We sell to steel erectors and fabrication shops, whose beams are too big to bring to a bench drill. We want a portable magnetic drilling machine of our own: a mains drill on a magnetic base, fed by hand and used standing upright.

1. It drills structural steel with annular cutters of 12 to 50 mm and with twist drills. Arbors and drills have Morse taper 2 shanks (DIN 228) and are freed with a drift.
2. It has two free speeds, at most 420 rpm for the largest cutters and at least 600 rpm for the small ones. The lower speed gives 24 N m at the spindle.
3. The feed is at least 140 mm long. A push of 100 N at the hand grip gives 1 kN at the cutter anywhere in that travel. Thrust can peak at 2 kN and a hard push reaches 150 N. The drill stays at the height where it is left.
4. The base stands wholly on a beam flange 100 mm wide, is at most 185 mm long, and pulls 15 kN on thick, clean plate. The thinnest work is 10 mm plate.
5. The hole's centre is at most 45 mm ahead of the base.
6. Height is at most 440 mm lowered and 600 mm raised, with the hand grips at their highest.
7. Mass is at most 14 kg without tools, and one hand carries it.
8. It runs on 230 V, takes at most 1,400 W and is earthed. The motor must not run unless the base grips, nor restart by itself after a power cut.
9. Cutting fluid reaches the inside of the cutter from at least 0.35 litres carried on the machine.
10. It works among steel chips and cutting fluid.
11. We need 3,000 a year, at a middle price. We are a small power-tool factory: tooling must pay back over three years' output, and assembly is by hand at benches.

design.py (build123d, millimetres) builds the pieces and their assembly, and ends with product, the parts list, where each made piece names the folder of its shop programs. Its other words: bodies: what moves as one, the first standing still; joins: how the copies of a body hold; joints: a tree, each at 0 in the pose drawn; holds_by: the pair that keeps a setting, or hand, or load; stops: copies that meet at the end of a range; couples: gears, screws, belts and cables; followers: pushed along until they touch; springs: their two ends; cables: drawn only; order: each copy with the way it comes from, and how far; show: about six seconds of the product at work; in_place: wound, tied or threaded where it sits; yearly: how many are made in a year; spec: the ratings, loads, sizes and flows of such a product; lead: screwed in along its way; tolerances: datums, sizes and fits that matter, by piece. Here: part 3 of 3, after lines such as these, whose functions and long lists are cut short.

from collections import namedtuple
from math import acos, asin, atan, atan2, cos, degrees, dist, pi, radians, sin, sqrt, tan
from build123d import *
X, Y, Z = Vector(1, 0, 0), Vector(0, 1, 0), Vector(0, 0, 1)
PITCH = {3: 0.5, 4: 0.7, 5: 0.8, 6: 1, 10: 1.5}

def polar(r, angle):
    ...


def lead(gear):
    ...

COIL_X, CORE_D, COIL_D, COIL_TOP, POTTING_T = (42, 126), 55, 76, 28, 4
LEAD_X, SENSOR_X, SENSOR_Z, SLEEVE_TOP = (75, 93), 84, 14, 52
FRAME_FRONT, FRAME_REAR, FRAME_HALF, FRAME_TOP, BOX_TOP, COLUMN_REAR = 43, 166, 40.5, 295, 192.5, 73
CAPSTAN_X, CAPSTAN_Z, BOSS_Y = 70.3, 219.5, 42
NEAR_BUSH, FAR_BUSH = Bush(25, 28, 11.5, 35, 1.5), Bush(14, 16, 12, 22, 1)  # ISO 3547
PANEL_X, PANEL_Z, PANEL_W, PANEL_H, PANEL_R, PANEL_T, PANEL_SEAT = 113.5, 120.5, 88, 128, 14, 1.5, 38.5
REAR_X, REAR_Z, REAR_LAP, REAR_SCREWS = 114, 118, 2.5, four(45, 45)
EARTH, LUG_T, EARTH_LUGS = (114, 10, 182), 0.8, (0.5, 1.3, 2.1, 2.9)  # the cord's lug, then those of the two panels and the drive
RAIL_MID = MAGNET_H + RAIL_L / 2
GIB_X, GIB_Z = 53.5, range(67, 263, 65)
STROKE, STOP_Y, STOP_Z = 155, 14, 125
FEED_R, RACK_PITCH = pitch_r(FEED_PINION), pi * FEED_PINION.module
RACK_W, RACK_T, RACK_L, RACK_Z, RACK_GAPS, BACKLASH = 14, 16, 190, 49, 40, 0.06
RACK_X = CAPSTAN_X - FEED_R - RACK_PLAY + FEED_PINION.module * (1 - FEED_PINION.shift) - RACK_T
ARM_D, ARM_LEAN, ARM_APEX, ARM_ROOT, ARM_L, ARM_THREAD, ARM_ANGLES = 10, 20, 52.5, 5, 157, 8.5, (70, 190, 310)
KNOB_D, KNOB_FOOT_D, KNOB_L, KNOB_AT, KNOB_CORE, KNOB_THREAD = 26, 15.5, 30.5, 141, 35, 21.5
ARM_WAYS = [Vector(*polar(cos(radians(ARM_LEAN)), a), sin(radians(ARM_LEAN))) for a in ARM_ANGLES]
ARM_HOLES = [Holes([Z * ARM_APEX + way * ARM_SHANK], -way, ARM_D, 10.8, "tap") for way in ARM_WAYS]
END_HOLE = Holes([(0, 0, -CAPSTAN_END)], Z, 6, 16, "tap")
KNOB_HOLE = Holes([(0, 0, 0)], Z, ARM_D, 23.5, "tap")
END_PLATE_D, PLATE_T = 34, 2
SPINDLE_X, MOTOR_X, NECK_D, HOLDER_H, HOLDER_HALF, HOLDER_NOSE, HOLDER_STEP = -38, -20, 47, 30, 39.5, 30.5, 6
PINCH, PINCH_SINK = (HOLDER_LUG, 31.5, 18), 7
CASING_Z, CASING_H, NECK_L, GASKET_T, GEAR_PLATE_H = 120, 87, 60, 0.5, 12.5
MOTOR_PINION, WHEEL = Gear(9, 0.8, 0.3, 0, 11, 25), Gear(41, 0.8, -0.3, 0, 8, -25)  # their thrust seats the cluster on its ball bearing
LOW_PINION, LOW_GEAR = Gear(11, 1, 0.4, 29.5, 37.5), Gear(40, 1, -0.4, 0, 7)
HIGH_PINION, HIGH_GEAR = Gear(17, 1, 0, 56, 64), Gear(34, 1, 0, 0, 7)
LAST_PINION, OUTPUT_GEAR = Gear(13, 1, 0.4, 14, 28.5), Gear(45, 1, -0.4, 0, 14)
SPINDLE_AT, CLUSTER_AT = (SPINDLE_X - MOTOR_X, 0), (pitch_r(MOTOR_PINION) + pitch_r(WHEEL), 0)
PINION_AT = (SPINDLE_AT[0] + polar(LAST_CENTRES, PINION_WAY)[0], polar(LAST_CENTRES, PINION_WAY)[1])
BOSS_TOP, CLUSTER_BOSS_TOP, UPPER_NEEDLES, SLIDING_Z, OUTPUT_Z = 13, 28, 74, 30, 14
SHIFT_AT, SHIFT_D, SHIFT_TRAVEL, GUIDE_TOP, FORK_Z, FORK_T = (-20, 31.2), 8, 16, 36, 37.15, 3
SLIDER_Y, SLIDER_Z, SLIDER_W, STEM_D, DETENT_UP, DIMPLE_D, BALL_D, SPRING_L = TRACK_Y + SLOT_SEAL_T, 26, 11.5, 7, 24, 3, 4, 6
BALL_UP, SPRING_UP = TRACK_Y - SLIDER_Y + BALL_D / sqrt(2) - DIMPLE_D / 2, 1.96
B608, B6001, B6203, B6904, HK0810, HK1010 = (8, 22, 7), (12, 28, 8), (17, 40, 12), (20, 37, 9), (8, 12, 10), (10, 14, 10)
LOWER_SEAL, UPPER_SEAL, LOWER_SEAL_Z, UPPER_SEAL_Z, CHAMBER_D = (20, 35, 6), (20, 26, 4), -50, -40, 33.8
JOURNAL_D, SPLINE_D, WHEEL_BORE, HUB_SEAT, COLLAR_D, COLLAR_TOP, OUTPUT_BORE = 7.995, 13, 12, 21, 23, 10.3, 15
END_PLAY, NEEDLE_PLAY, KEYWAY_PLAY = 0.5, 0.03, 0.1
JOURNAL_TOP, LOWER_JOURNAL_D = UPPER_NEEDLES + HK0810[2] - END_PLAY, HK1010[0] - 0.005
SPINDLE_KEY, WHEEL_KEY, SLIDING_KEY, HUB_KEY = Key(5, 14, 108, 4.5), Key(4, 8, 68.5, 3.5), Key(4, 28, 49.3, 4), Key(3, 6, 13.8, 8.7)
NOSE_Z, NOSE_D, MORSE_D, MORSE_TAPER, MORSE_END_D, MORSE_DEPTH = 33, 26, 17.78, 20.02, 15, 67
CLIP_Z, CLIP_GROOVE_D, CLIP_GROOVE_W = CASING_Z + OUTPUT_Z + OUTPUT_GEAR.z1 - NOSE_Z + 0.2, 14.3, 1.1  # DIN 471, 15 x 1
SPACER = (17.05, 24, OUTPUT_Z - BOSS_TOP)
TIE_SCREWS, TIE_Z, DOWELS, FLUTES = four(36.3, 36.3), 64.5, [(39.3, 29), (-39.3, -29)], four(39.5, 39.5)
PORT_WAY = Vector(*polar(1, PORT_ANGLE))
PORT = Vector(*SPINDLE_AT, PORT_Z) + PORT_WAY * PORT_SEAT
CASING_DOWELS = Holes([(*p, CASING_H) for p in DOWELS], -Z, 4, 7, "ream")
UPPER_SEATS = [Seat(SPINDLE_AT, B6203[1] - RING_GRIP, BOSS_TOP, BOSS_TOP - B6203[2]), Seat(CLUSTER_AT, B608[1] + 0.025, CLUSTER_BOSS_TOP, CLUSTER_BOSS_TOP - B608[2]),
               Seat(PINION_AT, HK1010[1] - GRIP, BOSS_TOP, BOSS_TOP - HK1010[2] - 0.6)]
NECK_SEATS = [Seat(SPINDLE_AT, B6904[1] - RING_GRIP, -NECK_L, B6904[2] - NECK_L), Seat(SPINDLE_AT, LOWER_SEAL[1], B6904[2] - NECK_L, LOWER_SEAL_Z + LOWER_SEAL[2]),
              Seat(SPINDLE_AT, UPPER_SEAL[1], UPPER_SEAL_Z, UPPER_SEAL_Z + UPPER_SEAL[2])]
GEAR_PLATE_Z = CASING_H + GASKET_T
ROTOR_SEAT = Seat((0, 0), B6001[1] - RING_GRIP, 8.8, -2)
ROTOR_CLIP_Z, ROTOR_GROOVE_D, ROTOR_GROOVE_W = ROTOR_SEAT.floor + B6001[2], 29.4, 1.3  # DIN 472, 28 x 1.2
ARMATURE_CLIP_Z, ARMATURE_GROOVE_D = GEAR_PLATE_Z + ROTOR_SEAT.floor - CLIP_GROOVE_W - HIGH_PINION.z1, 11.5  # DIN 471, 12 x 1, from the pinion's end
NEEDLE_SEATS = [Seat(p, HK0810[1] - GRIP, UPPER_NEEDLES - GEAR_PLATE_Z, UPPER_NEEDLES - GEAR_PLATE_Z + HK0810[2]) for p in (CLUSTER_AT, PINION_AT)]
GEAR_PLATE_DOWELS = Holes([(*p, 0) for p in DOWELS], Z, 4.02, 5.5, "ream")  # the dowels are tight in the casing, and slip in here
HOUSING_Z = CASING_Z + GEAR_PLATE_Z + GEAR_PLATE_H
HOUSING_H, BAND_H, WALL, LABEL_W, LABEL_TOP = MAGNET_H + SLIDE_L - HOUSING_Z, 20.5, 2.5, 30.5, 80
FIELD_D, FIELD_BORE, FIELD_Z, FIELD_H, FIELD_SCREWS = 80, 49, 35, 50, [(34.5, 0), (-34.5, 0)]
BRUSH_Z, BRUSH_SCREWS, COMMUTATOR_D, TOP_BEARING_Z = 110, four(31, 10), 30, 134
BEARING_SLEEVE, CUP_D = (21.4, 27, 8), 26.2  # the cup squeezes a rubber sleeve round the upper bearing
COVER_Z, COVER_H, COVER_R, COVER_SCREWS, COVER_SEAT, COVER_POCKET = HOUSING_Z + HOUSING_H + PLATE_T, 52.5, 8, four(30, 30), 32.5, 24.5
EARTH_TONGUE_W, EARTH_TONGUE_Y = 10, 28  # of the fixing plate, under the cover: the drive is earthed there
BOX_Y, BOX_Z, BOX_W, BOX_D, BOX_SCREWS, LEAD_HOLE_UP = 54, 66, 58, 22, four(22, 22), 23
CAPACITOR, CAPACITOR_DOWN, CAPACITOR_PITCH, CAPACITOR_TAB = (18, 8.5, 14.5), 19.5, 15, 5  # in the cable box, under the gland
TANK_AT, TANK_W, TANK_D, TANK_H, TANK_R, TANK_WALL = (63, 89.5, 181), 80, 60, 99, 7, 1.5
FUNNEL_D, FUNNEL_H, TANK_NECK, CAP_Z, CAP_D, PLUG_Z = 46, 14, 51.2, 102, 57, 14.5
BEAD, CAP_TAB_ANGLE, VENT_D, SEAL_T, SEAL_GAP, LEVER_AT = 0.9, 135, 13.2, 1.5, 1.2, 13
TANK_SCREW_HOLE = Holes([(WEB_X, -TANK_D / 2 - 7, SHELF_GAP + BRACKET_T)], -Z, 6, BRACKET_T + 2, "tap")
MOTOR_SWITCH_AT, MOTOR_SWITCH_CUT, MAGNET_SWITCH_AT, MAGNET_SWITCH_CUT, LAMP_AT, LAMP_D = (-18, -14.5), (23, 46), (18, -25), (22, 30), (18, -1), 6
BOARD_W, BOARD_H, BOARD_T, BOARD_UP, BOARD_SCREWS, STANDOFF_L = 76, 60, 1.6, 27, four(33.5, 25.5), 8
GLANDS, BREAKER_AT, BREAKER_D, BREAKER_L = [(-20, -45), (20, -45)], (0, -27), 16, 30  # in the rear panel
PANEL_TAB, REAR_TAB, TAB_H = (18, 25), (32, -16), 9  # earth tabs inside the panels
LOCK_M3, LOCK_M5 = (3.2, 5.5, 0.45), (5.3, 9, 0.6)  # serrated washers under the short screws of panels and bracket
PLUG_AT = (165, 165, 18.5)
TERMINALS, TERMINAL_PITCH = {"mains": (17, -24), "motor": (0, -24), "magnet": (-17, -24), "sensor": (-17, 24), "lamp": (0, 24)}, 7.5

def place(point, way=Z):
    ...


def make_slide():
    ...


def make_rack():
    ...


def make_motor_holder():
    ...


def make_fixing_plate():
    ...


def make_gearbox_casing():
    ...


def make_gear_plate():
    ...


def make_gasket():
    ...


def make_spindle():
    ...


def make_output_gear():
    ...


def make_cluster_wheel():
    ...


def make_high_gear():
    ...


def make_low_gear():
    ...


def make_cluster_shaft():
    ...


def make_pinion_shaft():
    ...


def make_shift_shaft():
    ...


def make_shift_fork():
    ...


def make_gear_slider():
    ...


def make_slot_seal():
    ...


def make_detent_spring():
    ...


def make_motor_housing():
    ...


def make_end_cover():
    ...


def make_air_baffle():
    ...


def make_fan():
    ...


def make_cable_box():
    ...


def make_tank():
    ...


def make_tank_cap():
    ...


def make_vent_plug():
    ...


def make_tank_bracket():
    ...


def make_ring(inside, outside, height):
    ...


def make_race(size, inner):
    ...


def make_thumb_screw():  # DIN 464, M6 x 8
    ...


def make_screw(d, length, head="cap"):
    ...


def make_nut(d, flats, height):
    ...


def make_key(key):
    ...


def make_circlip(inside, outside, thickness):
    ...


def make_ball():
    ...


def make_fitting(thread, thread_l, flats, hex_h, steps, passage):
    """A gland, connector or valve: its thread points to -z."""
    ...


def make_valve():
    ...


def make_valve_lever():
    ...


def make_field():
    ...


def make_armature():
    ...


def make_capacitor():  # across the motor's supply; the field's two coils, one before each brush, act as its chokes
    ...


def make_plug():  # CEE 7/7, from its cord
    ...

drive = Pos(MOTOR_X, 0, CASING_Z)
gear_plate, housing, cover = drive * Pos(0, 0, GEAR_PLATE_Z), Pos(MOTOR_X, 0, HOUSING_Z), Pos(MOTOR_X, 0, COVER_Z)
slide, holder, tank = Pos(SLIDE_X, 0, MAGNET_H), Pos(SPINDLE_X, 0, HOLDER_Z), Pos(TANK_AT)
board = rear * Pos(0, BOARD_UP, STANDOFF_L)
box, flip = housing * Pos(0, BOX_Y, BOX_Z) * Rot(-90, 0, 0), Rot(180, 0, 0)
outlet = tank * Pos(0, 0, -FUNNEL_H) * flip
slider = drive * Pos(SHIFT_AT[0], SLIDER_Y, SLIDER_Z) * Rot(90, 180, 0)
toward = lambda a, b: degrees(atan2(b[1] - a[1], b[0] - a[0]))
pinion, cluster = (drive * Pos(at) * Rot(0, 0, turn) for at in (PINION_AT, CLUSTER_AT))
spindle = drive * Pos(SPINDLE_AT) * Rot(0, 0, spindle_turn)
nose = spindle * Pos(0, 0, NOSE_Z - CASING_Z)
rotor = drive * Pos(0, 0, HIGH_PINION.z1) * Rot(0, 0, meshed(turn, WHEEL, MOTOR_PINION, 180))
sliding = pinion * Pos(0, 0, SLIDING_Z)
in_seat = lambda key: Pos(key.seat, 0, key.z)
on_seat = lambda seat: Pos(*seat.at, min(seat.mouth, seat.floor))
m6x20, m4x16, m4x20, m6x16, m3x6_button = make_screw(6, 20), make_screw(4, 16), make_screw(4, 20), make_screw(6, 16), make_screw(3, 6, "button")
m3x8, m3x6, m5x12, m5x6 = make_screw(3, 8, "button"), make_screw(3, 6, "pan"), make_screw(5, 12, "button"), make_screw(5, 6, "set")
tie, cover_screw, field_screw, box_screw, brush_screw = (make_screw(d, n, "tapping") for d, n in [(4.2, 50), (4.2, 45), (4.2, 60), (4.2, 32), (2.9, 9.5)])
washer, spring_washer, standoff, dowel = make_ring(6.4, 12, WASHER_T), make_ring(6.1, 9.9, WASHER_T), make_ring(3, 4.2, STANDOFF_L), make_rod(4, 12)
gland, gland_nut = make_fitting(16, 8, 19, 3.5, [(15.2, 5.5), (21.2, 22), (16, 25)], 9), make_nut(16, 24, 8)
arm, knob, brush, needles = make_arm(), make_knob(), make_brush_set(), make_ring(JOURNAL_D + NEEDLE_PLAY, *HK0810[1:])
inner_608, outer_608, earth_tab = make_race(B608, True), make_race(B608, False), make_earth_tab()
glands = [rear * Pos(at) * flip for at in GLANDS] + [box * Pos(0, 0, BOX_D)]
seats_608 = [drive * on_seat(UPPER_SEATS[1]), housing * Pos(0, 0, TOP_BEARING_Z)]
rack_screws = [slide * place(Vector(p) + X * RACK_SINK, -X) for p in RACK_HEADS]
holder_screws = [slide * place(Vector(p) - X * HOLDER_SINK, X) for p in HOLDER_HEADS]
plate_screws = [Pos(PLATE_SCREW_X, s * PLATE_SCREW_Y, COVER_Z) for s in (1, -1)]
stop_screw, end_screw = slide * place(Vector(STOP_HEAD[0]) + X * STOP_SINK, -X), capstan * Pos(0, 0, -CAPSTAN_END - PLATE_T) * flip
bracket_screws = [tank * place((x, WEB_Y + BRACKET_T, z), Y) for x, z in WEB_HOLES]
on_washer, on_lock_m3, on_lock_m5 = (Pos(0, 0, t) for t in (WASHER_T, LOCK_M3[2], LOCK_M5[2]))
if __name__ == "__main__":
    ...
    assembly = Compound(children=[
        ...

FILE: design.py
        *[board * Pos(*p, BOARD_T) * m3x6 for p in BOARD_SCREWS],  # Board screw
        *[at * gland for at in glands],  # Gland
        *[at * Pos(0, 0, -t) * flip * gland_nut for at, t in zip(glands, (PANEL_T, PANEL_T, WALL))],  # Gland nut

        place(EARTH, Y) * make_ring(4.3, 8, EARTH_LUGS[0]),  # Toothed washer-1
        *[place(EARTH, Y) * Pos(0, 0, z) * make_ring(4.3, 8, LUG_T) for z in EARTH_LUGS],  # Earth terminal
        place(EARTH, Y) * Pos(0, 0, EARTH_LUGS[-1] + LUG_T) * make_screw(4, 10, "pan"),  # Earth screw-1
        Pos(PLUG_AT) * Rot(-90, 0, 0) * make_plug(),  # Plug-1
        slide * make_slide(),  # Slide-1
        Pos(RACK_X, 0, RACK_Z) * make_rack(),  # Rack-1
        *[at * on_washer * m6x16 for at in rack_screws],  # Rack screw
        stop_screw * on_washer * m6x20,  # Stop screw-1
        holder * make_motor_holder(),  # Motor holder-1
        *[at * on_washer * m6x20 for at in holder_screws],  # Holder screw
        holder * place(Vector(PINCH) + X * PINCH_SINK, -X) * make_screw(6, 35),  # Pinch screw-1
        drive * make_gearbox_casing(),  # Gearbox casing-1
        drive * Pos(*SPINDLE_AT, LOWER_SEAL_Z) * make_ring(*LOWER_SEAL),  # Lower seal-1
        drive * Pos(*SPINDLE_AT, UPPER_SEAL_Z) * make_ring(*UPPER_SEAL),  # Upper seal-1
        drive * place(PORT, PORT_WAY) * make_fitting(6, 5, 12, 4.5, [(10, 13), (11, 17)], 3),  # Coolant connector-1

        drive * on_seat(NECK_SEATS[0]) * make_race(B6904, False),  # Outer ring 6904-1
        drive * on_seat(NECK_SEATS[0]) * make_race(B6904, True),  # Inner ring 6904-1
        drive * on_seat(UPPER_SEATS[0]) * make_race(B6203, False),  # Outer ring 6203-1
        drive * on_seat(UPPER_SEATS[0]) * make_race(B6203, True),  # Inner ring 6203-1
        *[at * outer_608 for at in seats_608],  # Outer ring 608
        *[at * inner_608 for at in seats_608],  # Inner ring 608
        gear_plate * on_seat(ROTOR_SEAT) * make_race(B6001, False),  # Outer ring 6001-1
        gear_plate * on_seat(ROTOR_SEAT) * make_race(B6001, True),  # Inner ring 6001-1
        gear_plate * Pos(0, 0, ROTOR_CLIP_Z) * make_circlip(23.6, ROTOR_GROOVE_D, 1.2),  # Bore circlip-1
        drive * Pos(*PINION_AT, BOSS_TOP - HK1010[2]) * make_ring(LOWER_JOURNAL_D + NEEDLE_PLAY, *HK1010[1:]),  # Lower needle bearing-1
        *[gear_plate * on_seat(s) * needles for s in NEEDLE_SEATS],  # Needle bearing
        nose * make_spindle(),  # Spindle-1
        spindle * Pos(0, 0, BOSS_TOP) * make_ring(*SPACER),  # Spacer-1
        nose * in_seat(SPINDLE_KEY) * make_key(SPINDLE_KEY),  # Spindle key-1
        spindle * Pos(0, 0, OUTPUT_Z) * make_output_gear(),  # Output gear-1
        nose * Pos(0, 0, CLIP_Z) * make_circlip(CLIP_GROOVE_D, 18.8, 1),  # Circlip-1
        pinion * make_pinion_shaft(),  # Pinion shaft-1
        pinion * in_seat(SLIDING_KEY) * make_key(SLIDING_KEY),  # Sliding key-1
        sliding * make_low_gear(),  # Low gear-1
        sliding * Rot(0, 0, 180) * in_seat(HUB_KEY) * make_key(HUB_KEY),  # Hub key-1
        sliding * Rot(0, 0, 180) * Pos(0, 0, COLLAR_TOP) * make_high_gear(),  # High gear-1
        cluster * make_cluster_shaft(),  # Cluster shaft-1
        cluster * in_seat(WHEEL_KEY) * make_key(WHEEL_KEY),  # Wheel key-1
        cluster * Pos(0, 0, HIGH_PINION.z1) * make_cluster_wheel(),  # Cluster wheel-1
        drive * Pos(SHIFT_AT) * make_shift_shaft(),  # Shift shaft-1
        drive * Pos(*SHIFT_AT, FORK_Z) * Rot(0, 0, toward(SHIFT_AT, PINION_AT)) * make_shift_fork(),  # Shift fork-1
        drive * Pos(*SHIFT_AT, FORK_Z + FORK_T) * make_nut(4, 7, 5),  # Fork nut-1
        slider * make_gear_slider(),  # Gear slider-1
        slider * make_slot_seal(),  # Slot seal-1
        slider * Pos(0, 0, 2.5) * make_screw(4, 16, "pan"),  # Slider screw-1
        slider * Pos(0, DETENT_UP, SPRING_UP) * make_detent_spring(),  # Detent spring-1
        slider * Pos(0, DETENT_UP, BALL_UP) * make_ball(),  # Detent ball-1

        *[drive * Pos(*p, CASING_H - CASING_DOWELS.depth) * dowel for p in DOWELS],  # Dowel
        drive * Pos(0, 0, CASING_H) * make_gasket(),  # Gasket-1
        gear_plate * make_gear_plate(),  # Gear plate-1
        *[drive * Pos(*p, TIE_Z) * flip * tie for p in TIE_SCREWS],  # Tie screw
        housing * Pos(0, 0, FIELD_Z) * make_field(),  # Field-1
        rotor * make_armature(),  # Armature-1
        rotor * Pos(0, 0, ARMATURE_CLIP_Z) * make_circlip(ARMATURE_GROOVE_D, 14.9, 1),  # Armature circlip-1
        housing * make_fan(),  # Fan-1
        housing * make_air_baffle(),  # Air baffle-1
        housing * make_motor_housing(),  # Motor housing-1
        seats_608[1] * make_ring(*BEARING_SLEEVE),  # Bearing sleeve-1
        *[housing * Pos(*p, FIELD_Z) * flip * field_screw for p in FIELD_SCREWS],  # Field screw
        *[housing * Pos(0, 0, BRUSH_Z) * Rot(0, 0, a) * brush for a in (0, 180)],  # Brush set
        *[housing * Pos(*p, BRUSH_Z + 1) * brush_screw for p in BRUSH_SCREWS],  # Brush screw
        housing * Pos(0, 0, HOUSING_H) * make_fixing_plate(),  # Fixing plate-1
        cover * Pos(0, EARTH_TONGUE_Y + 1.5) * Rot(0, 0, -90) * earth_tab,  # Earth tab-3
        *[at * on_washer * m6x20 for at in plate_screws],  # Plate screw
        cover * make_end_cover(),  # End cover-1
        *[cover * Pos(*p, COVER_SEAT) * cover_screw for p in COVER_SCREWS],  # Cover screw
        box * make_cable_box(),  # Cable box-1
        box * Pos(0, CAPACITOR_DOWN, BOX_D - WALL) * flip * make_capacitor(),  # Suppression capacitor-1
        *[box * Pos(*p, BOX_D) * box_screw for p in BOX_SCREWS],  # Box screw
        tank * make_tank_bracket(),  # Tank bracket-1
        *[at * make_ring(*LOCK_M5) for at in bracket_screws],  # Bracket lock washer
        *[at * on_lock_m5 * m5x12 for at in bracket_screws],  # Bracket screw
        tank * make_tank(),  # Tank-1
        tank * Pos(TANK_SCREW_HOLE.mouths[0]) * make_thumb_screw(),  # Tank screw-1
        tank * Pos(0, 0, CAP_Z) * make_tank_cap(),  # Tank cap-1
        tank * Pos(0, 0, CAP_Z + PLUG_Z) * make_vent_plug(),  # Vent plug-1
        outlet * make_ring(10, 16, SEAL_T),  # Valve seal-1
        outlet * Pos(0, 0, SEAL_GAP) * make_valve(),  # Valve-1
        outlet * Pos(0, 0, SEAL_GAP) * make_valve_lever(),  # Valve lever-1
        tank * Pos(0, 0, TANK_WALL - FUNNEL_H) * make_nut(10, 16, 5),  # Valve nut-1
    ])


def copies(name, count):
    return [f"{name}-{k + 1}" for k in range(count)]


def one(*names):
    return [f"{name}-1" for name in names]


def put(names, way, travel):
    return {"put": names if isinstance(names, list) else [names], "from": list(way), "travel": travel}


def group(name, first, *steps):
    return {"group": name, "steps": [{"put": first if isinstance(first, list) else [first]}, *steps]}


def washers(first, last):
    return copies("Spring washer", last)[first - 1:]


def ring_pair(size, k=1):
    return [f"Outer ring {size}-{k}", f"Inner ring {size}-{k}"]


def made(name, material, finish, **more):
    return {name: {"folder": name.lower().replace(" ", "_"), "material": material, "finish": finish, **more}}


def unit(bought, finish, material, grams, **more):
    return {"bought": bought, "finish": finish, "material": material, "grams": grams, **more}


def male(d, pitch, *spans):
    return [{"male": True, "d": d, "pitch": pitch, "from": [0, 0, a], "to": [0, 0, b]} for a, b in spans]


def female(*holes):
    return [{"male": False, "d": h.d, "pitch": PITCH[h.d], "from": list(Vector(p)), "to": list(Vector(p) + h.along * h.depth)} for h in holes for p in h.mouths]


def in_drive(x=0, y=0, z=0):
    return [MOTOR_X + x, y, CASING_Z + z]


def in_motor(x, y, z):
    return [MOTOR_X + x, y, HOUSING_Z + z]


def axle(name, at, on="slide"):
    return {"name": name, "type": "hinge", "on": on, "moves": name, "at": in_drive(*at), "axis": [0, 0, 1]}


def mesh(follows, drive, gear, pinion, between):
    return {"follows": follows, "drive": drive, "ratio": -pinion.teeth / gear.teeth, "between": between}


def cable(finish, d, **stations):
    """Runs through the (point, direction) stations of each body in turn."""
    return {"d": d, "finish": finish, "through": [[body, list(Vector(p)), list(way)] for body, run in stations.items() for p, way in run]}


def tab(switch, depth, x, z):
    return (PANEL_X + switch[0] + 6 * x, depth - PANEL_SEAT - PANEL_T, PANEL_Z + switch[1] + 9 * z)


def terminal(name, pole):
    x, z = TERMINALS[name]
    return (REAR_X + x + pole * TERMINAL_PITCH / 2, FRAME_HALF + PANEL_T - STANDOFF_L - BOARD_T - 2, REAR_Z + BOARD_UP + z)


def behind(at, y):
    return Vector(REAR_X + at[0], y, REAR_Z + at[1])


def gland_at(k, y):
    return behind(GLANDS[k], y)


def wiring(pole, colour):
    """One side of the circuit: the live core is pole 1, the neutral is pole -1."""
    core = lambda d, **stations: cable(f"{colour} plastic", d, **stations)
    over = lambda name: (Vector(terminal(name, pole)) + Vector(0, -13, 12), -Y)
    coil_x, field_top, lamp = LEAD_X[pole > 0], FIELD_Z + FIELD_H + 13, Vector(tab(LAMP_AT, 14, pole / 4, 0))
    relay, starter, breaker = (terminal("motor", -pole), -Z), (tab(MOTOR_SWITCH_AT, 40, -pole, 1), -Y), behind(BREAKER_AT, FRAME_HALF + PANEL_T - BREAKER_L)
    capacitor = in_motor(pole * CAPACITOR_PITCH / 2, BOX_Y + BOX_D - WALL - CAPACITOR[2] - CAPACITOR_TAB / 2, BOX_Z - CAPACITOR_DOWN)
    to_starter = [[relay, (breaker + Vector(0, -8, 16), -Z), (breaker + Z * 4, Y)], [(breaker - Z * 4, -Y), starter]] if pole > 0 else [[relay, starter]]
    return [core(2.6, stand=[(gland_at(1, CORD_END), -Y), (tab(MAGNET_SWITCH_AT, 28, pole, -1), -Y)]),
            core(2.6, stand=[(tab(MAGNET_SWITCH_AT, 28, pole, 1), Y), (terminal("mains", pole), Z)]),
            *[core(2.6, stand=run) for run in to_starter],
            core(2.6, stand=[(tab(MOTOR_SWITCH_AT, 40, -pole, -1), Y), (gland_at(0, CORD_END), Y)]),
            core(1.6, stand=[(terminal("magnet", pole), -Z), ((coil_x, 18, 100), -Z), ((coil_x, 1, SLEEVE_TOP), -Z), ((coil_x, 1, COIL_TOP), -Z)]),
            core(1.2, stand=[(terminal("sensor", pole), Z), over("sensor"), ((SENSOR_X - 5 + pole, 10, 130), -Z), ((SENSOR_X + pole, 0, SLEEVE_TOP), -Z)]),
            core(1.2, stand=[(terminal("lamp", pole), Z), over("lamp"), (lamp + Vector(0, 40, 30), -Z), (lamp, -Y)]),
            core(2, slide=[(in_motor(0, BOX_CORD_END, BOX_Z), -Y), (capacitor, -Z)]),
            core(2, slide=[(capacitor, -Y), (in_motor(6 * pole, 50, BOX_Z), Z), (in_motor(pole, 47, BOX_Z + LEAD_HOLE_UP), -Y), (in_motor(pole, 33, BOX_Z + LEAD_HOLE_UP), -Y)]),
            core(2, slide=[(in_motor(15 * pole, 27 * pole, field_top), Z), (in_motor(22 * pole, 4.5 * pole, BRUSH_Z + 7), -Y * pole)])]


CAST, GEAR_STEEL, NYLON, EXTRUDED = "aluminium A380", "case-hardening steel 16MnCr5", "PA6-GF30 V0", "aluminium 6061-T6"
ALLOY = "alloy steel 42CrMo4"  # bar, quenched and tempered as sold
GREY, LIGHT, DARK = "#c9ccd0 paint", "#d9dbde plastic", "#2b2d30 plastic"
MOTOR = "universal motor set 230 V 1200 W 21500 rpm, cores of insulated 0.5 mm M400-50A laminations: field, and armature on an insulated, knurled shaft with circlip groove and helical pinion"
VALVE = "mini ball valve M10 x 1 with lever and barb for 6 x 4 hose"
MOTOR_SWITCH, MAGNET_SWITCH = "no-volt release switch 230 V 10 A, two buttons", "rocker switch 230 V 16 A, two poles"
CORD_END, BOX_CORD_END, CONNECTOR = FRAME_HALF - 10, BOX_Y + 10, Vector(in_drive()) + PORT + PORT_WAY * 17
EARTH_ENDS = ((PANEL_X + PANEL_TAB[0], TAB_H - PANEL_SEAT, PANEL_Z + PANEL_TAB[1]), -Y), (behind(REAR_TAB, FRAME_HALF - TAB_H), Y), (gland_at(0, CORD_END), Y)
DRIVE_EARTH = [(47, BOX_Z + LEAD_HOLE_UP + 1.4, -Y), (41, BOX_Z + LEAD_HOLE_UP + 1.4, -Y), (38.5, 96, Z), (35, 99.5, -Y), (27, 99.5, -Y), (24.3, 103, Z), (25, 119, Z),
               (EARTH_TONGUE_Y + 1.5, HOUSING_H + PLATE_T + TAB_H, -Z)]  # the motor cord's third core, over the field's coil
TURN = degrees(atan2(CLUSTER_AT[1] - PINION_AT[1], CLUSTER_AT[0] - PINION_AT[0]))
KEY_WAY = Vector(*polar(1, TURN))
FORK_WAY = (Vector(SHIFT_AT) - Vector(PINION_AT)).normalized()
WORLD_ARMS = [Vector(w.X, -w.Z, w.Y) for w in ARM_WAYS]
FEED_RATIO = radians(FEED_R)

product = {
    "name": "Portable magnetic drilling machine",
    "yearly": 3000,
    "pieces": {
        **made("Magnet body", "mild steel S235", "nickel"), **made("Frame", CAST, GREY), **made("Rail", EXTRUDED, "aluminium"), **made("Gib rail", EXTRUDED, "aluminium"),
        **made("Slide", EXTRUDED, "aluminium"), **made("Rack", "steel C45", "blackened steel"),
        **made("Capstan shaft", ALLOY, "nickel", threads=female(END_HOLE, *ARM_HOLES)),
        **made("End plate", "steel DC01", "zinc steel"),
        **made("Arm", ALLOY, "nickel", threads=male(ARM_D, 1.5, (0, ARM_THREAD), (ARM_L, ARM_L - KNOB_THREAD))),
        **made("Knob", "bakelite", DARK, threads=female(KNOB_HOLE)),
        **made("Switch panel", "steel DC01", "zinc steel"), **made("Rear panel", "steel DC01", "zinc steel"), **made("Control board", "FR4", "green plastic"),
        **made("Motor holder", "aluminium A356", GREY), **made("Fixing plate", "steel DC01", "zinc steel"),
        **made("Gearbox casing", CAST, GREY), **made("Gear plate", CAST, GREY), **made("Gasket", "card", "card"),
        **made("Spindle", ALLOY, "steel"), **made("Output gear", GEAR_STEEL, "steel"),
        **made("Pinion shaft", GEAR_STEEL, "steel"), **made("Low gear", GEAR_STEEL, "steel"), **made("High gear", GEAR_STEEL, "steel"),
        **made("Cluster shaft", GEAR_STEEL, "steel"), **made("Cluster wheel", GEAR_STEEL, "steel"),
        **made("Shift shaft", "free-cutting steel 11SMnPb30", "steel", threads=male(4, 0.7, (FORK_Z + 9, FORK_Z + 2))),
        **made("Shift fork", "steel C45", "steel"), **made("Gear slider", "acetal (POM)", DARK), **made("Detent spring", "spring steel", "steel"),
        **made("Motor housing", NYLON, LIGHT), **made("End cover", NYLON, LIGHT), **made("Cable box", NYLON, LIGHT),
        **made("Fan", NYLON, DARK), **made("Air baffle", NYLON, DARK),
        **made("Tank", "HDPE", "white plastic"), **made("Tank cap", "PP", LIGHT), **made("Vent plug", "PP", LIGHT), **made("Tank bracket", "steel DC01", "zinc steel"),

        **{name: {"bought": size} for name, size in {  # the gib and guard screws have a locking patch
            "Magnet bolt": "ISO4762 M6x20", "Holder screw": "ISO4762 M6x20", "Plate screw": "ISO4762 M6x20", "Rack screw": "ISO4762 M6x16",
            "Pinch screw": "ISO4762 M6x35", "Rail screw": "ISO4762 M4x16", "Upper rail screw": "ISO4762 M4x20", "Stop screw": "ISO4762 M6x20", "Gib screw": "ISO4026 M5x6",
            "End screw": "ISO7380 M6x16", "Panel screw": "ISO7380 M3x6", "Bracket screw": "ISO7380 M5x12", "Guard screw": "ISO7380 M5x12", "Rear screw": "ISO7380 M3x8",
            "Earth screw": "ISO7045 M4x10", "Board screw": "ISO7045 M3x6", "Slider screw": "ISO7045 M4x16", "Tie screw": "TAPPING 4.2x50",
            "Cover screw": "TAPPING 4.2x45", "Field screw": "TAPPING 4.2x60", "Box screw": "TAPPING 4.2x32", "Brush screw": "TAPPING 2.9x9.5",
            "Washer": "ISO7089 M6", "Fork nut": "ISO10511 M4", "Gland nut": "ISO4035 M16x1.5", "Dowel": "ISO2338 4x12",
            "Standoff": "STANDOFF M3x8", "Gland": "GLAND M16", "Detent ball": "BALL 4"}.items()},
        **{f"{ring} ring {size}": {"bought": f"BEARING {size}"} for ring in ("Outer", "Inner") for size in (608, 6001, 6203)},  # 608 and 6001 shielded (2Z) for the motor's speed, 6203 sealed (2RS)
        **{f"{ring} ring 6904": unit("ball bearing 6904-2RS, 20 x 37 x 9", "steel", "bearing steel 100Cr6", 18) for ring in ("Outer", "Inner")},
        "Needle bearing": unit("needle bearing HK0810, 8 x 12 x 10", "steel", "bearing steel 100Cr6", 3),
        "Lower needle bearing": unit("needle bearing HK1010, 10 x 14 x 10", "steel", "bearing steel 100Cr6", 4),
        "Lower seal": unit("shaft seal 20 x 35 x 6, NBR", "black rubber", "rubber NBR", 6),
        "Upper seal": unit("shaft seal 20 x 26 x 4, NBR", "black rubber", "rubber NBR", 2),
        "Valve seal": unit("sealing washer 10 x 16 x 1.5, NBR", "black rubber", "rubber NBR", 1),
        "Slot seal": unit("punched foam pad 49 x 11.5 x 1, NBR", "black rubber", "rubber NBR", 0.2),
        "Guard": unit("cutter guard of clear polycarbonate sheet, 3 mm, cut and bent to drawing", "clear", "PC", 50),
        "Bearing sleeve": unit("rubber sleeve 21.4 x 27 x 8, NBR", "black rubber", "rubber NBR", 2),
        **{name: unit(f"parallel key DIN 6885 A {k.w} x {k.w} x {k.length}", "steel", "steel C45", round(0.0065 * k.w**2 * k.length, 1))
           for name, k in {"Spindle key": SPINDLE_KEY, "Wheel key": WHEEL_KEY, "Sliding key": SLIDING_KEY, "Hub key": HUB_KEY}.items()},
        "Circlip": unit("circlip DIN 471 15 x 1", "blackened steel", "spring steel", 1, flexible=True),
        "Armature circlip": unit("circlip DIN 471 12 x 1", "blackened steel", "spring steel", 0.5, flexible=True),
        "Bore circlip": unit("circlip DIN 472 28 x 1.2", "blackened steel", "spring steel", 2, flexible=True),
        "Spacer": unit("shim ring DIN 988 17 x 24 x 1", "steel", "spring steel", 2),
        **{name: unit(f"flanged bush ISO 3547, {b.d} x {b.outside} x {b.length}, bronze lined with PTFE", "bronze", "phosphor bronze", grams)
           for name, b, grams in (("Near bush", NEAR_BUSH, 16), ("Far bush", FAR_BUSH, 6))},
        "Tank screw": unit("knurled thumb screw DIN 464 M6 x 8", "zinc steel", "free-cutting steel 11SMnPb30", 28, threads=male(6, 1, (0, -8))),
        "Spring washer": unit("spring washer DIN 7980 M6", "steel", "spring steel", 0.6),
        "Panel lock washer": unit("serrated lock washer DIN 9250 S 3, 3.2 x 5.5 x 0.45", "blackened steel", "spring steel", 0.05),
        "Bracket lock washer": unit("serrated lock washer DIN 9250 S 5, 5.3 x 9 x 0.6", "blackened steel", "spring steel", 0.2),
        "Toothed washer": unit("toothed lock washer DIN 6797 A 4.3", "zinc steel", "spring steel", 0.1),
        "Earth tab": unit("weld-on earth tab 6.3 x 0.8", "zinc steel", "steel DC01", 0.6),
        "Earth terminal": unit("ring terminal M4", "brass", "brass C260", 0.3),
        "Coolant connector": unit("push-in connector M6 for 6 mm hose", "brass", "brass C360", 9, threads=male(6, 1, (0, -5))),
        "Valve": unit(VALVE, "nickel", "brass C360", 33, threads=male(10, 1, (0, -8))), "Valve lever": unit(VALVE, DARK, "PA6", 1),
        "Valve nut": unit("thin nut ISO 4035 M10 x 1, brass", "brass", "brass C360", 6, threads=[{**male(10, 1, (0, 5))[0], "male": False}]),
        "Coil": unit("magnet coil 490 ohms 22 W, 3900 turns on a former, two in series", "copper", "copper", 230),
        "Potting": unit("epoxy potting resin", "black plastic", "epoxy", 12),
        "Lead sleeve": unit("insulating sleeve 4 x 0.5, PVC", "black plastic", "PVC", 0.2),
        "Flux sensor": unit("reed sensor 230 V 0.5 A, sleeved", "black plastic", "glass", 2),
        "Field": unit(MOTOR, "steel", "electrical steel M400-50A", 950),
        "Armature": unit(MOTOR, "copper", "steel C45", 850),
        "Brush set": unit("brush holder with carbon brush 6.3 x 10 and spring", "brass", "brass C260", 12),
        "Suppression capacitor": unit("X2 suppression capacitor 0.22 uF 275 V AC with discharge resistor, two solder tabs", "yellow plastic", "PBT-GF30 V0", 4),
        "Motor switch": unit(MOTOR_SWITCH, DARK, "PA6", 55), "Start button": unit(MOTOR_SWITCH, "green plastic", "PA6", 3),
        "Stop button": unit(MOTOR_SWITCH, "red plastic", "PA6", 3),
        "Magnet switch": unit(MAGNET_SWITCH, DARK, "PA6", 12), "Rocker": unit(MAGNET_SWITCH, "red plastic", "PC", 2),
        "Plug": unit("earthed mains plug 230 V 16 A, moulded on a cord of 3 x 1.5 mm2", "black rubber", "PVC", 45),
        "Lamp": unit("snap-in panel LED 6 mm, green, 20 mA, insulated body", "green plastic", "PC", 1),
        "Breaker": unit("snap-in thermal circuit breaker 250 V 7 A, push to reset", DARK, "PA6", 12),
    },
    "bodies": {
        "stand": one("Magnet body", "Frame"),
        "capstan": one("Capstan shaft", "End plate", "End screw") + copies("Arm", 3) + copies("Knob", 3) + washers(12, 12),
        "slide": one("Slide", "Rack", "Stop screw", "Motor holder", "Pinch screw", "Gearbox casing", "Lower seal", "Upper seal", "Coolant connector",
                     "Outer ring 6904", "Outer ring 6203", "Outer ring 6001", "Lower needle bearing", "Gasket", "Gear plate", "Air baffle", "Motor housing", "Field", "Fixing plate",
                     "Bearing sleeve", "End cover", "Cable box", "Suppression capacitor", "Bore circlip", "Tank bracket", "Tank", "Tank screw", "Tank cap", "Vent plug", "Valve seal", "Valve", "Valve nut")
        + [c for n in ("Rack screw", "Holder screw", "Outer ring 608", "Dowel", "Field screw", "Brush set", "Plate screw", "Bracket screw", "Bracket lock washer") for c in copies(n, 2)] + washers(5, 11)
        + [c for n in ("Tie screw", "Brush screw", "Cover screw", "Box screw") for c in copies(n, 4)] + copies("Needle bearing", 2) + ["Gland-3", "Gland nut-3", "Earth tab-3"],
        "motor": one("Armature", "Armature circlip", "Fan", "Inner ring 6001") + ["Inner ring 608-2"],
        "cluster": one("Cluster shaft", "Wheel key", "Cluster wheel", "Inner ring 608"),
        "pinion": one("Pinion shaft", "Sliding key"),
        "sliding gears": one("Low gear", "Hub key", "High gear"),
        "spindle": one("Spindle", "Spacer", "Spindle key", "Output gear", "Circlip", "Inner ring 6904", "Inner ring 6203"),
        "shifter": one("Shift shaft", "Shift fork", "Fork nut", "Gear slider", "Slot seal", "Slider screw", "Detent spring"),
        "ball": one("Detent ball"), "rocker": one("Rocker"), "start": one("Start button"), "stop": one("Stop button"), "lever": one("Valve lever"),
    },

    "joins": [
        *[[c, "Magnet body-1", "glue"] for c in copies("Coil", 2) + copies("Potting", 2) + copies("Lead sleeve", 2) + one("Flux sensor")],
        *[[c, "Rear panel-1", "press"] for c in copies("Standoff", 4)],  # they clinch themselves into the sheet
        ["Earth tab-1", "Switch panel-1", "weld"], ["Earth tab-2", "Rear panel-1", "weld"], ["Earth tab-3", "Fixing plate-1", "weld"],
        ["Breaker-1", "Rear panel-1", "snap"], ["Near bush-1", "Frame-1", "press"], ["Far bush-1", "Frame-1", "press"],
        *[[c, "Switch panel-1", "snap"] for c in one("Motor switch", "Magnet switch", "Lamp")],
        # Seals and dowels are oversize as sold, and drawn at their nominal sizes
        *[[c, "Gearbox casing-1", "press"] for c in one("Lower seal", "Upper seal", "Outer ring 6904", "Outer ring 6203", "Lower needle bearing") + copies("Dowel", 2)],
        ["Outer ring 608-1", "Gearbox casing-1", "glue"],  # it slips in with its shaft, on retaining compound
        *[[c, "Gear plate-1", "press"] for c in one("Outer ring 6001") + copies("Needle bearing", 2)],
        ["Bearing sleeve-1", "Motor housing-1", "press"], ["Outer ring 608-2", "Bearing sleeve-1", "press"],
        ["Inner ring 608-2", "Armature-1", "press"], ["Inner ring 6001-1", "Armature-1", "press"], ["Fan-1", "Armature-1", "press"],
        ["Inner ring 6904-1", "Spindle-1", "press"], ["Inner ring 6203-1", "Spindle-1", "press"], ["Inner ring 608-1", "Cluster shaft-1", "press"],
        ["Cluster wheel-1", "Cluster shaft-1", "press"], ["High gear-1", "Low gear-1", "press"], ["Output gear-1", "Spindle-1", "press"],
        *[[*one(key, seat), "press"] for key, seat in {"Sliding key": "Pinion shaft", "Wheel key": "Cluster shaft", "Hub key": "Low gear", "Spindle key": "Spindle"}.items()],
        *[[knob, arm, "glue"] for knob, arm in zip(copies("Knob", 3), copies("Arm", 3))], ["Slider screw-1", "Shift shaft-1", "glue"],  # thread locker
        ["Suppression capacitor-1", "Cable box-1", "glue"],  # bedded in neutral-cure silicone
        ["Slot seal-1", "Gear slider-1", "press"],
        ["Circlip-1", "Spindle-1", "snap"], ["Armature circlip-1", "Armature-1", "snap"], ["Bore circlip-1", "Gear plate-1", "snap"], ["Motor holder-1", "Gearbox casing-1", "clamp"],
        ["Tank-1", "Tank bracket-1", "rests"], ["Tank cap-1", "Tank-1", "snap"], ["Vent plug-1", "Tank cap-1", "snap"],
    ],
    "joints": [  # the gib screws press the near rail on the dovetail, and its friction holds the drive at any height
        {"name": "capstan", "type": "hinge", "on": "stand", "moves": "capstan", "at": [CAPSTAN_X, 0, CAPSTAN_Z], "axis": [0, 1, 0], "range": [0, STROKE / FEED_RATIO],
         "holds_by": ["Gib rail-1", "Slide-1"]},
        {"name": "feed", "type": "slide", "on": "stand", "moves": "slide", "at": [GIB_X, 0, RAIL_MID], "axis": [0, 0, 1], "range": [0, STROKE], "holds_by": ["Gib rail-1", "Slide-1"]},
        axle("motor", (0, 0, GEAR_PLATE_Z)), axle("cluster", (*CLUSTER_AT, 45)), axle("pinion", (*PINION_AT, 45)), axle("spindle", (*SPINDLE_AT, -25)),
        {"name": "shift", "type": "slide", "on": "slide", "moves": "shifter", "at": in_drive(*SHIFT_AT, SLIDER_Z), "axis": [0, 0, 1], "range": [0, SHIFT_TRAVEL],
         "holds_by": ["Detent ball-1", "Gearbox casing-1"]},
        {"name": "gears", "type": "slide", "on": "pinion", "moves": "sliding gears", "at": in_drive(*PINION_AT, FORK_Z), "axis": [0, 0, 1], "range": [0, SHIFT_TRAVEL]},
        {"name": "detent", "type": "slide", "on": "shifter", "moves": "ball", "at": in_drive(SHIFT_AT[0], SLIDER_Y + BALL_UP, SLIDER_Z + DETENT_UP), "axis": [0, 1, 0], "range": [0, 0.8]},
        {"name": "valve", "type": "hinge", "on": "slide", "moves": "lever", "at": list(Vector(TANK_AT) + Vector(9.5, 0, -FUNNEL_H - SEAL_GAP - LEVER_AT)), "axis": [-1, 0, 0],
         "range": [0, 90], "holds_by": ["Valve-1", "Valve lever-1"]},
        {"name": "magnet switch", "type": "hinge", "on": "stand", "moves": "rocker", "at": list(tab(MAGNET_SWITCH_AT, 0, 0, 0)), "axis": [1, 0, 0], "range": [-16, 0]},
        *[{"name": name, "type": "slide", "on": "stand", "moves": name, "at": list(tab(MOTOR_SWITCH_AT, -8, 0, z)), "axis": [0, 1, 0], "range": [0, 3]} for name, z in (("start", 1), ("stop", -1))],
    ],
    "stops": [{"joint": "feed", "at": 0, "between": ["Slide-1", "Magnet body-1"]}, {"joint": "feed", "at": STROKE, "between": ["Stop screw-1", "Frame-1"]},
              *[{"joint": "shift", "at": at, "between": ["Gear slider-1", "Gearbox casing-1"]} for at in (0, SHIFT_TRAVEL)]],
    "couples": [{"follows": "feed", "drive": "capstan", "ratio": FEED_RATIO, "between": ["Rack-1", "Capstan shaft-1"]},
                mesh("cluster", "motor", WHEEL, MOTOR_PINION, ["Cluster wheel-1", "Armature-1"]),
                mesh("pinion", "cluster", LOW_GEAR, LOW_PINION, ["Low gear-1", "Cluster shaft-1"]),  # first gear; shifted up, the high gear meshes instead, 17 to 34
                mesh("spindle", "pinion", OUTPUT_GEAR, LAST_PINION, ["Output gear-1", "Pinion shaft-1"])],
    "followers": [{"joint": "gears", "between": ["High gear-1", "Shift fork-1"], "toward": -1},  # the fork lies between the two gears and drives them both ways
                  {"joint": "detent", "between": ["Detent ball-1", "Gearbox casing-1"], "toward": -1}],
    "springs": [{"copy": "Detent spring-1", "from": ["ball", in_drive(SHIFT_AT[0], SLIDER_Y + SPRING_UP, SLIDER_Z + DETENT_UP)],
                 "to": ["shifter", in_drive(SHIFT_AT[0], SLIDER_Y + SPRING_UP + SPRING_L, SLIDER_Z + DETENT_UP)]}],
    "cables": [
        cable("black rubber", 8.5, stand=[(gland_at(1, CORD_END), Y), (gland_at(1, 70), Y), (PLUG_AT, Y)]),
        cable("black rubber", 8, stand=[(gland_at(0, CORD_END), Y), (gland_at(0, 70), Y), ((105, 190, 45), Y)],  # its length for the whole stroke, and a clip for its loop, are still to be worked out
              slide=[((70, 235, 120), Z), ((15, 175, 265), Z - Y), (in_motor(0, BOX_Y + BOX_D + 26, BOX_Z), -Y), (in_motor(0, BOX_CORD_END, BOX_Z), -Y)]),
        *wiring(1, "brown"), *wiring(-1, "blue"),
        cable("green-yellow plastic", 2.6, stand=[(gland_at(1, CORD_END), -Y), ((152, 10, 130), Z), (Vector(EARTH) + Vector(4, EARTH_LUGS[0] + LUG_T / 2, 0), -X)]),
        *[cable("green-yellow plastic", 2.6, stand=[(Vector(EARTH) + Vector(0, y + LUG_T / 2, -4), -Z), end]) for y, end in zip(EARTH_LUGS[1:], EARTH_ENDS)],
        cable("green-yellow plastic", 2, slide=[(in_motor(0, BOX_CORD_END, BOX_Z), -Y), *[(in_motor(0, y, z), way) for y, z, way in DRIVE_EARTH]]),
        cable("black plastic", 1.6, stand=[((LEAD_X[0], -1, COIL_TOP), Z), ((LEAD_X[0], -1, SLEEVE_TOP), Z), ((LEAD_X[1], -1, SLEEVE_TOP), -Z), ((LEAD_X[1], -1, COIL_TOP), -Z)]),
        cable("clear", 6, slide=[(Vector(TANK_AT) - Z * (FUNNEL_H + 28), -Z), (CONNECTOR + PORT_WAY * 30, -PORT_WAY), (CONNECTOR, -PORT_WAY)]),
    ],
    "order": [
        {"put": ["Magnet body-1"]}, put(copies("Coil", 2), -Z, 35), put(["Flux sensor-1", *copies("Lead sleeve", 2)], Z, 35), {"put": copies("Potting", 2), "in_place": "poured"},
        put("Frame-1", Z, 20), put(copies("Washer", 4), Z, 10), put(washers(1, 4), Z, 10), put(copies("Magnet bolt", 4), Z, 25),
        put("Toothed washer-1", Y, 40), *[put(lug, Y, 40) for lug in copies("Earth terminal", 4)], put("Earth screw-1", Y, 45),
        put("Near bush-1", -Y, 15), put("Far bush-1", Y, 15), put(one("Rail", "Gib rail"), -X, 30), put(copies("Rail screw", 4), -X, 30),
        group("carriage", "Slide-1", put("Rack-1", X, 20), put(washers(5, 6), -X, 15), put(copies("Rack screw", 2), -X, 25),
              put("Motor holder-1", -X, 20), put(washers(7, 8), X, 25), put(copies("Holder screw", 2), X, 30)),
        put("@carriage", Z, 260), put(washers(11, 11), -X, 15), put("Stop screw-1", -X, 35),
        # The gib rail's screws stay easy until the gib screws are set; with the slide raised all three are then tightened
        put(copies("Gib screw", 4), -Y, 12), put(copies("Upper rail screw", 2), X, 25),
        put("Capstan shaft-1", -Y, 95), put("End plate-1", Y, 10), put(washers(12, 12), Y, 10), put("End screw-1", Y, 20),
        group("shifter", "Shift shaft-1", put("Shift fork-1", Z, 12), put("Fork nut-1", Z, 10)),
        group("sliding gears", "Low gear-1", put("Hub key-1", -KEY_WAY, 8), put("High gear-1", Z, 10), put("@shifter", FORK_WAY, 25)),
        group("pinion", "Pinion shaft-1", put("Sliding key-1", KEY_WAY, 8)),
        group("cluster", "Cluster shaft-1", put("Wheel key-1", KEY_WAY, 8), put("Cluster wheel-1", Z, 25), put(ring_pair(608), -Z, 12)),
        group("spindle", "Spindle-1", put(ring_pair(6904), Z, 95)),
        group("rotor", "Armature-1", put("Fan-1", -Z, 45), put(ring_pair(608, 2), Z, 12), put("Bearing sleeve-1", Z, 12)),  # balanced with its fan
        # The 6001's inner ring is backed through the plate as the rotor is pressed in; the gears are then set up on the upturned plate
        group("train", "Gear plate-1", put(copies("Needle bearing", 2), -Z, 15), put(ring_pair(6001), Z, 20), put("Bore circlip-1", Z, 12), put("@rotor", Z, 45), put("Armature circlip-1", -Z, 25),
              {**put("@cluster", -Z, 25), "lead": lead(WHEEL), "at": in_drive(*CLUSTER_AT)}, put("@sliding gears", -KEY_WAY, 25), put("@pinion", -Z, 60)),
        group("stator", "Motor housing-1", put("Field-1", -Z, 100), put(copies("Field screw", 2), -Z, 100)),
        group("drive", "Gearbox casing-1", put("Upper seal-1", -Z, 30), put("Lower seal-1", -Z, 20), put("Lower needle bearing-1", Z, 90), put("@spindle", -Z, 95),
              put(ring_pair(6203), Z, 90), put("Spacer-1", Z, 80), {"put": ["Spindle key-1"], "path": [[5, 0, 0], [0, 0, 80]]}, put("Output gear-1", Z, 80), put("Circlip-1", Z, 70),
              put(copies("Dowel", 2), Z, 12), put("Gasket-1", Z, 10), put("@train", Z, 100),
              group("slider", "Gear slider-1", put("Slot seal-1", -Y, 15), put("Detent spring-1", -Y, 12), put("Detent ball-1", -Y, 8)), put("@slider", Y, 20), put("Slider screw-1", Y, 25),
              put("Air baffle-1", Z, 150), put("@stator", Z, 150), put(copies("Tie screw", 4), -Z, 55), put("Coolant connector-1", PORT_WAY, 10),
              put("Brush set-1", X, 30), put("Brush set-2", -X, 30), put(copies("Brush screw", 4), Z, 15),
              group("box", "Cable box-1", put("Gland-3", Y, 12), put("Gland nut-3", -Y, 25), put("Suppression capacitor-1", -Y, 25)), put("@box", Y, 10), put(copies("Box screw", 4), Y, 35)),
        put("@drive", Z, 70), group("fixing", "Fixing plate-1", put("Earth tab-3", Z, 10)), put("@fixing", Z, 50),
        put(washers(9, 10), Z, 10), put(copies("Plate screw", 2), Z, 25),
        put("End cover-1", Z, 50), put(copies("Cover screw", 4), Z, 50), put("Pinch screw-1", -X, 45),
        group("switches", "Switch panel-1", put("Earth tab-1", Y, 10), put(one("Motor switch", "Start button", "Stop button"), -Y, 50),
              put(one("Magnet switch", "Rocker"), -Y, 40), put("Lamp-1", -Y, 20)),
        put("@switches", -Y, 50), put(copies("Panel lock washer", 4), -Y, 10), put(copies("Panel screw", 4), -Y, 12),
        group("controls", "Rear panel-1", put("Earth tab-2", -Y, 10), put(copies("Standoff", 4), Y, 12), put("Control board-1", -Y, 10), put(copies("Board screw", 4), -Y, 10),
              put(copies("Gland", 2), Y, 12), put(copies("Gland nut", 2), -Y, 12), put("Breaker-1", Y, 35)),
        put("@controls", Y, 35), put(copies("Panel lock washer", 8)[4:], Y, 10), put(copies("Rear screw", 4), Y, 12),
        *[put(f"Arm-{k + 1}", way, 15) for k, way in enumerate(WORLD_ARMS)], *[put(f"Knob-{k + 1}", way, 25) for k, way in enumerate(WORLD_ARMS)],
        put("Tank bracket-1", Y, 15), put(copies("Bracket lock washer", 2), Y, 10), put(copies("Bracket screw", 2), Y, 15),
        group("tank", "Tank-1", put("Valve seal-1", -Z, 10), put(one("Valve", "Valve lever"), -Z, 12), put("Valve nut-1", Z, 135), put("Tank cap-1", Z, 20), put("Vent plug-1", Z, 12)),
        put("@tank", Z, 140), put("Tank screw-1", Z, 25), put("Plug-1", Z, 20),
        put("Guard-1", -X, 95), put("Guard screw-1", Y, 20), put("Guard screw-2", -Y, 20),
    ],
    "show": [{"move": {"magnet switch": -16}, "light": True, "seconds": 0.4}, {"move": {"capstan": STROKE / FEED_RATIO}, "seconds": 1.8}, {"move": {"valve": 90}, "seconds": 0.3},
             {"move": {"start": 3}, "seconds": 0.2}, {"move": {"start": 0, "motor": 6000}, "seconds": 0.4, "steady": True},
             {"move": {"capstan": 0, "motor": 51000}, "seconds": 3, "steady": True}, {"move": {"stop": 3}, "seconds": 0.2}, {"move": {"stop": 0}, "seconds": 0.2}],
    "tolerances": {name: {"features": [{"at": list(Vector(p) + dowels.along * 2), "size": "H7", "position": 0.02} for p in dowels.mouths]}
                   for name, dowels in (("Gearbox casing", CASING_DOWELS), ("Gear plate", GEAR_PLATE_DOWELS))},  # reamed in the set-up that bores the bearings' seats
    "spec": {"volts": 230, "watts": 1250, "grams": 12700, "size": [None, None, 378],  # to the motor's top: a knob stands higher
             "work": [{"drive": "capstan", "by": "arm", "out": "feed", "travel": STROKE, "newtons": 1200}],
             "loads": [{"joint": "capstan", "newton_metres": 24}, {"joint": "spindle", "newton_metres": 27},
                       {"on": "Spindle-1", "newtons": 2000, "way": [0, 0, 1], "at": [SPINDLE_X, 0, NOSE_Z]},
                       {"on": "Frame-1", "newtons": 400, "way": [0, 0, 1], "at": [130, 0, 260]}]},
}
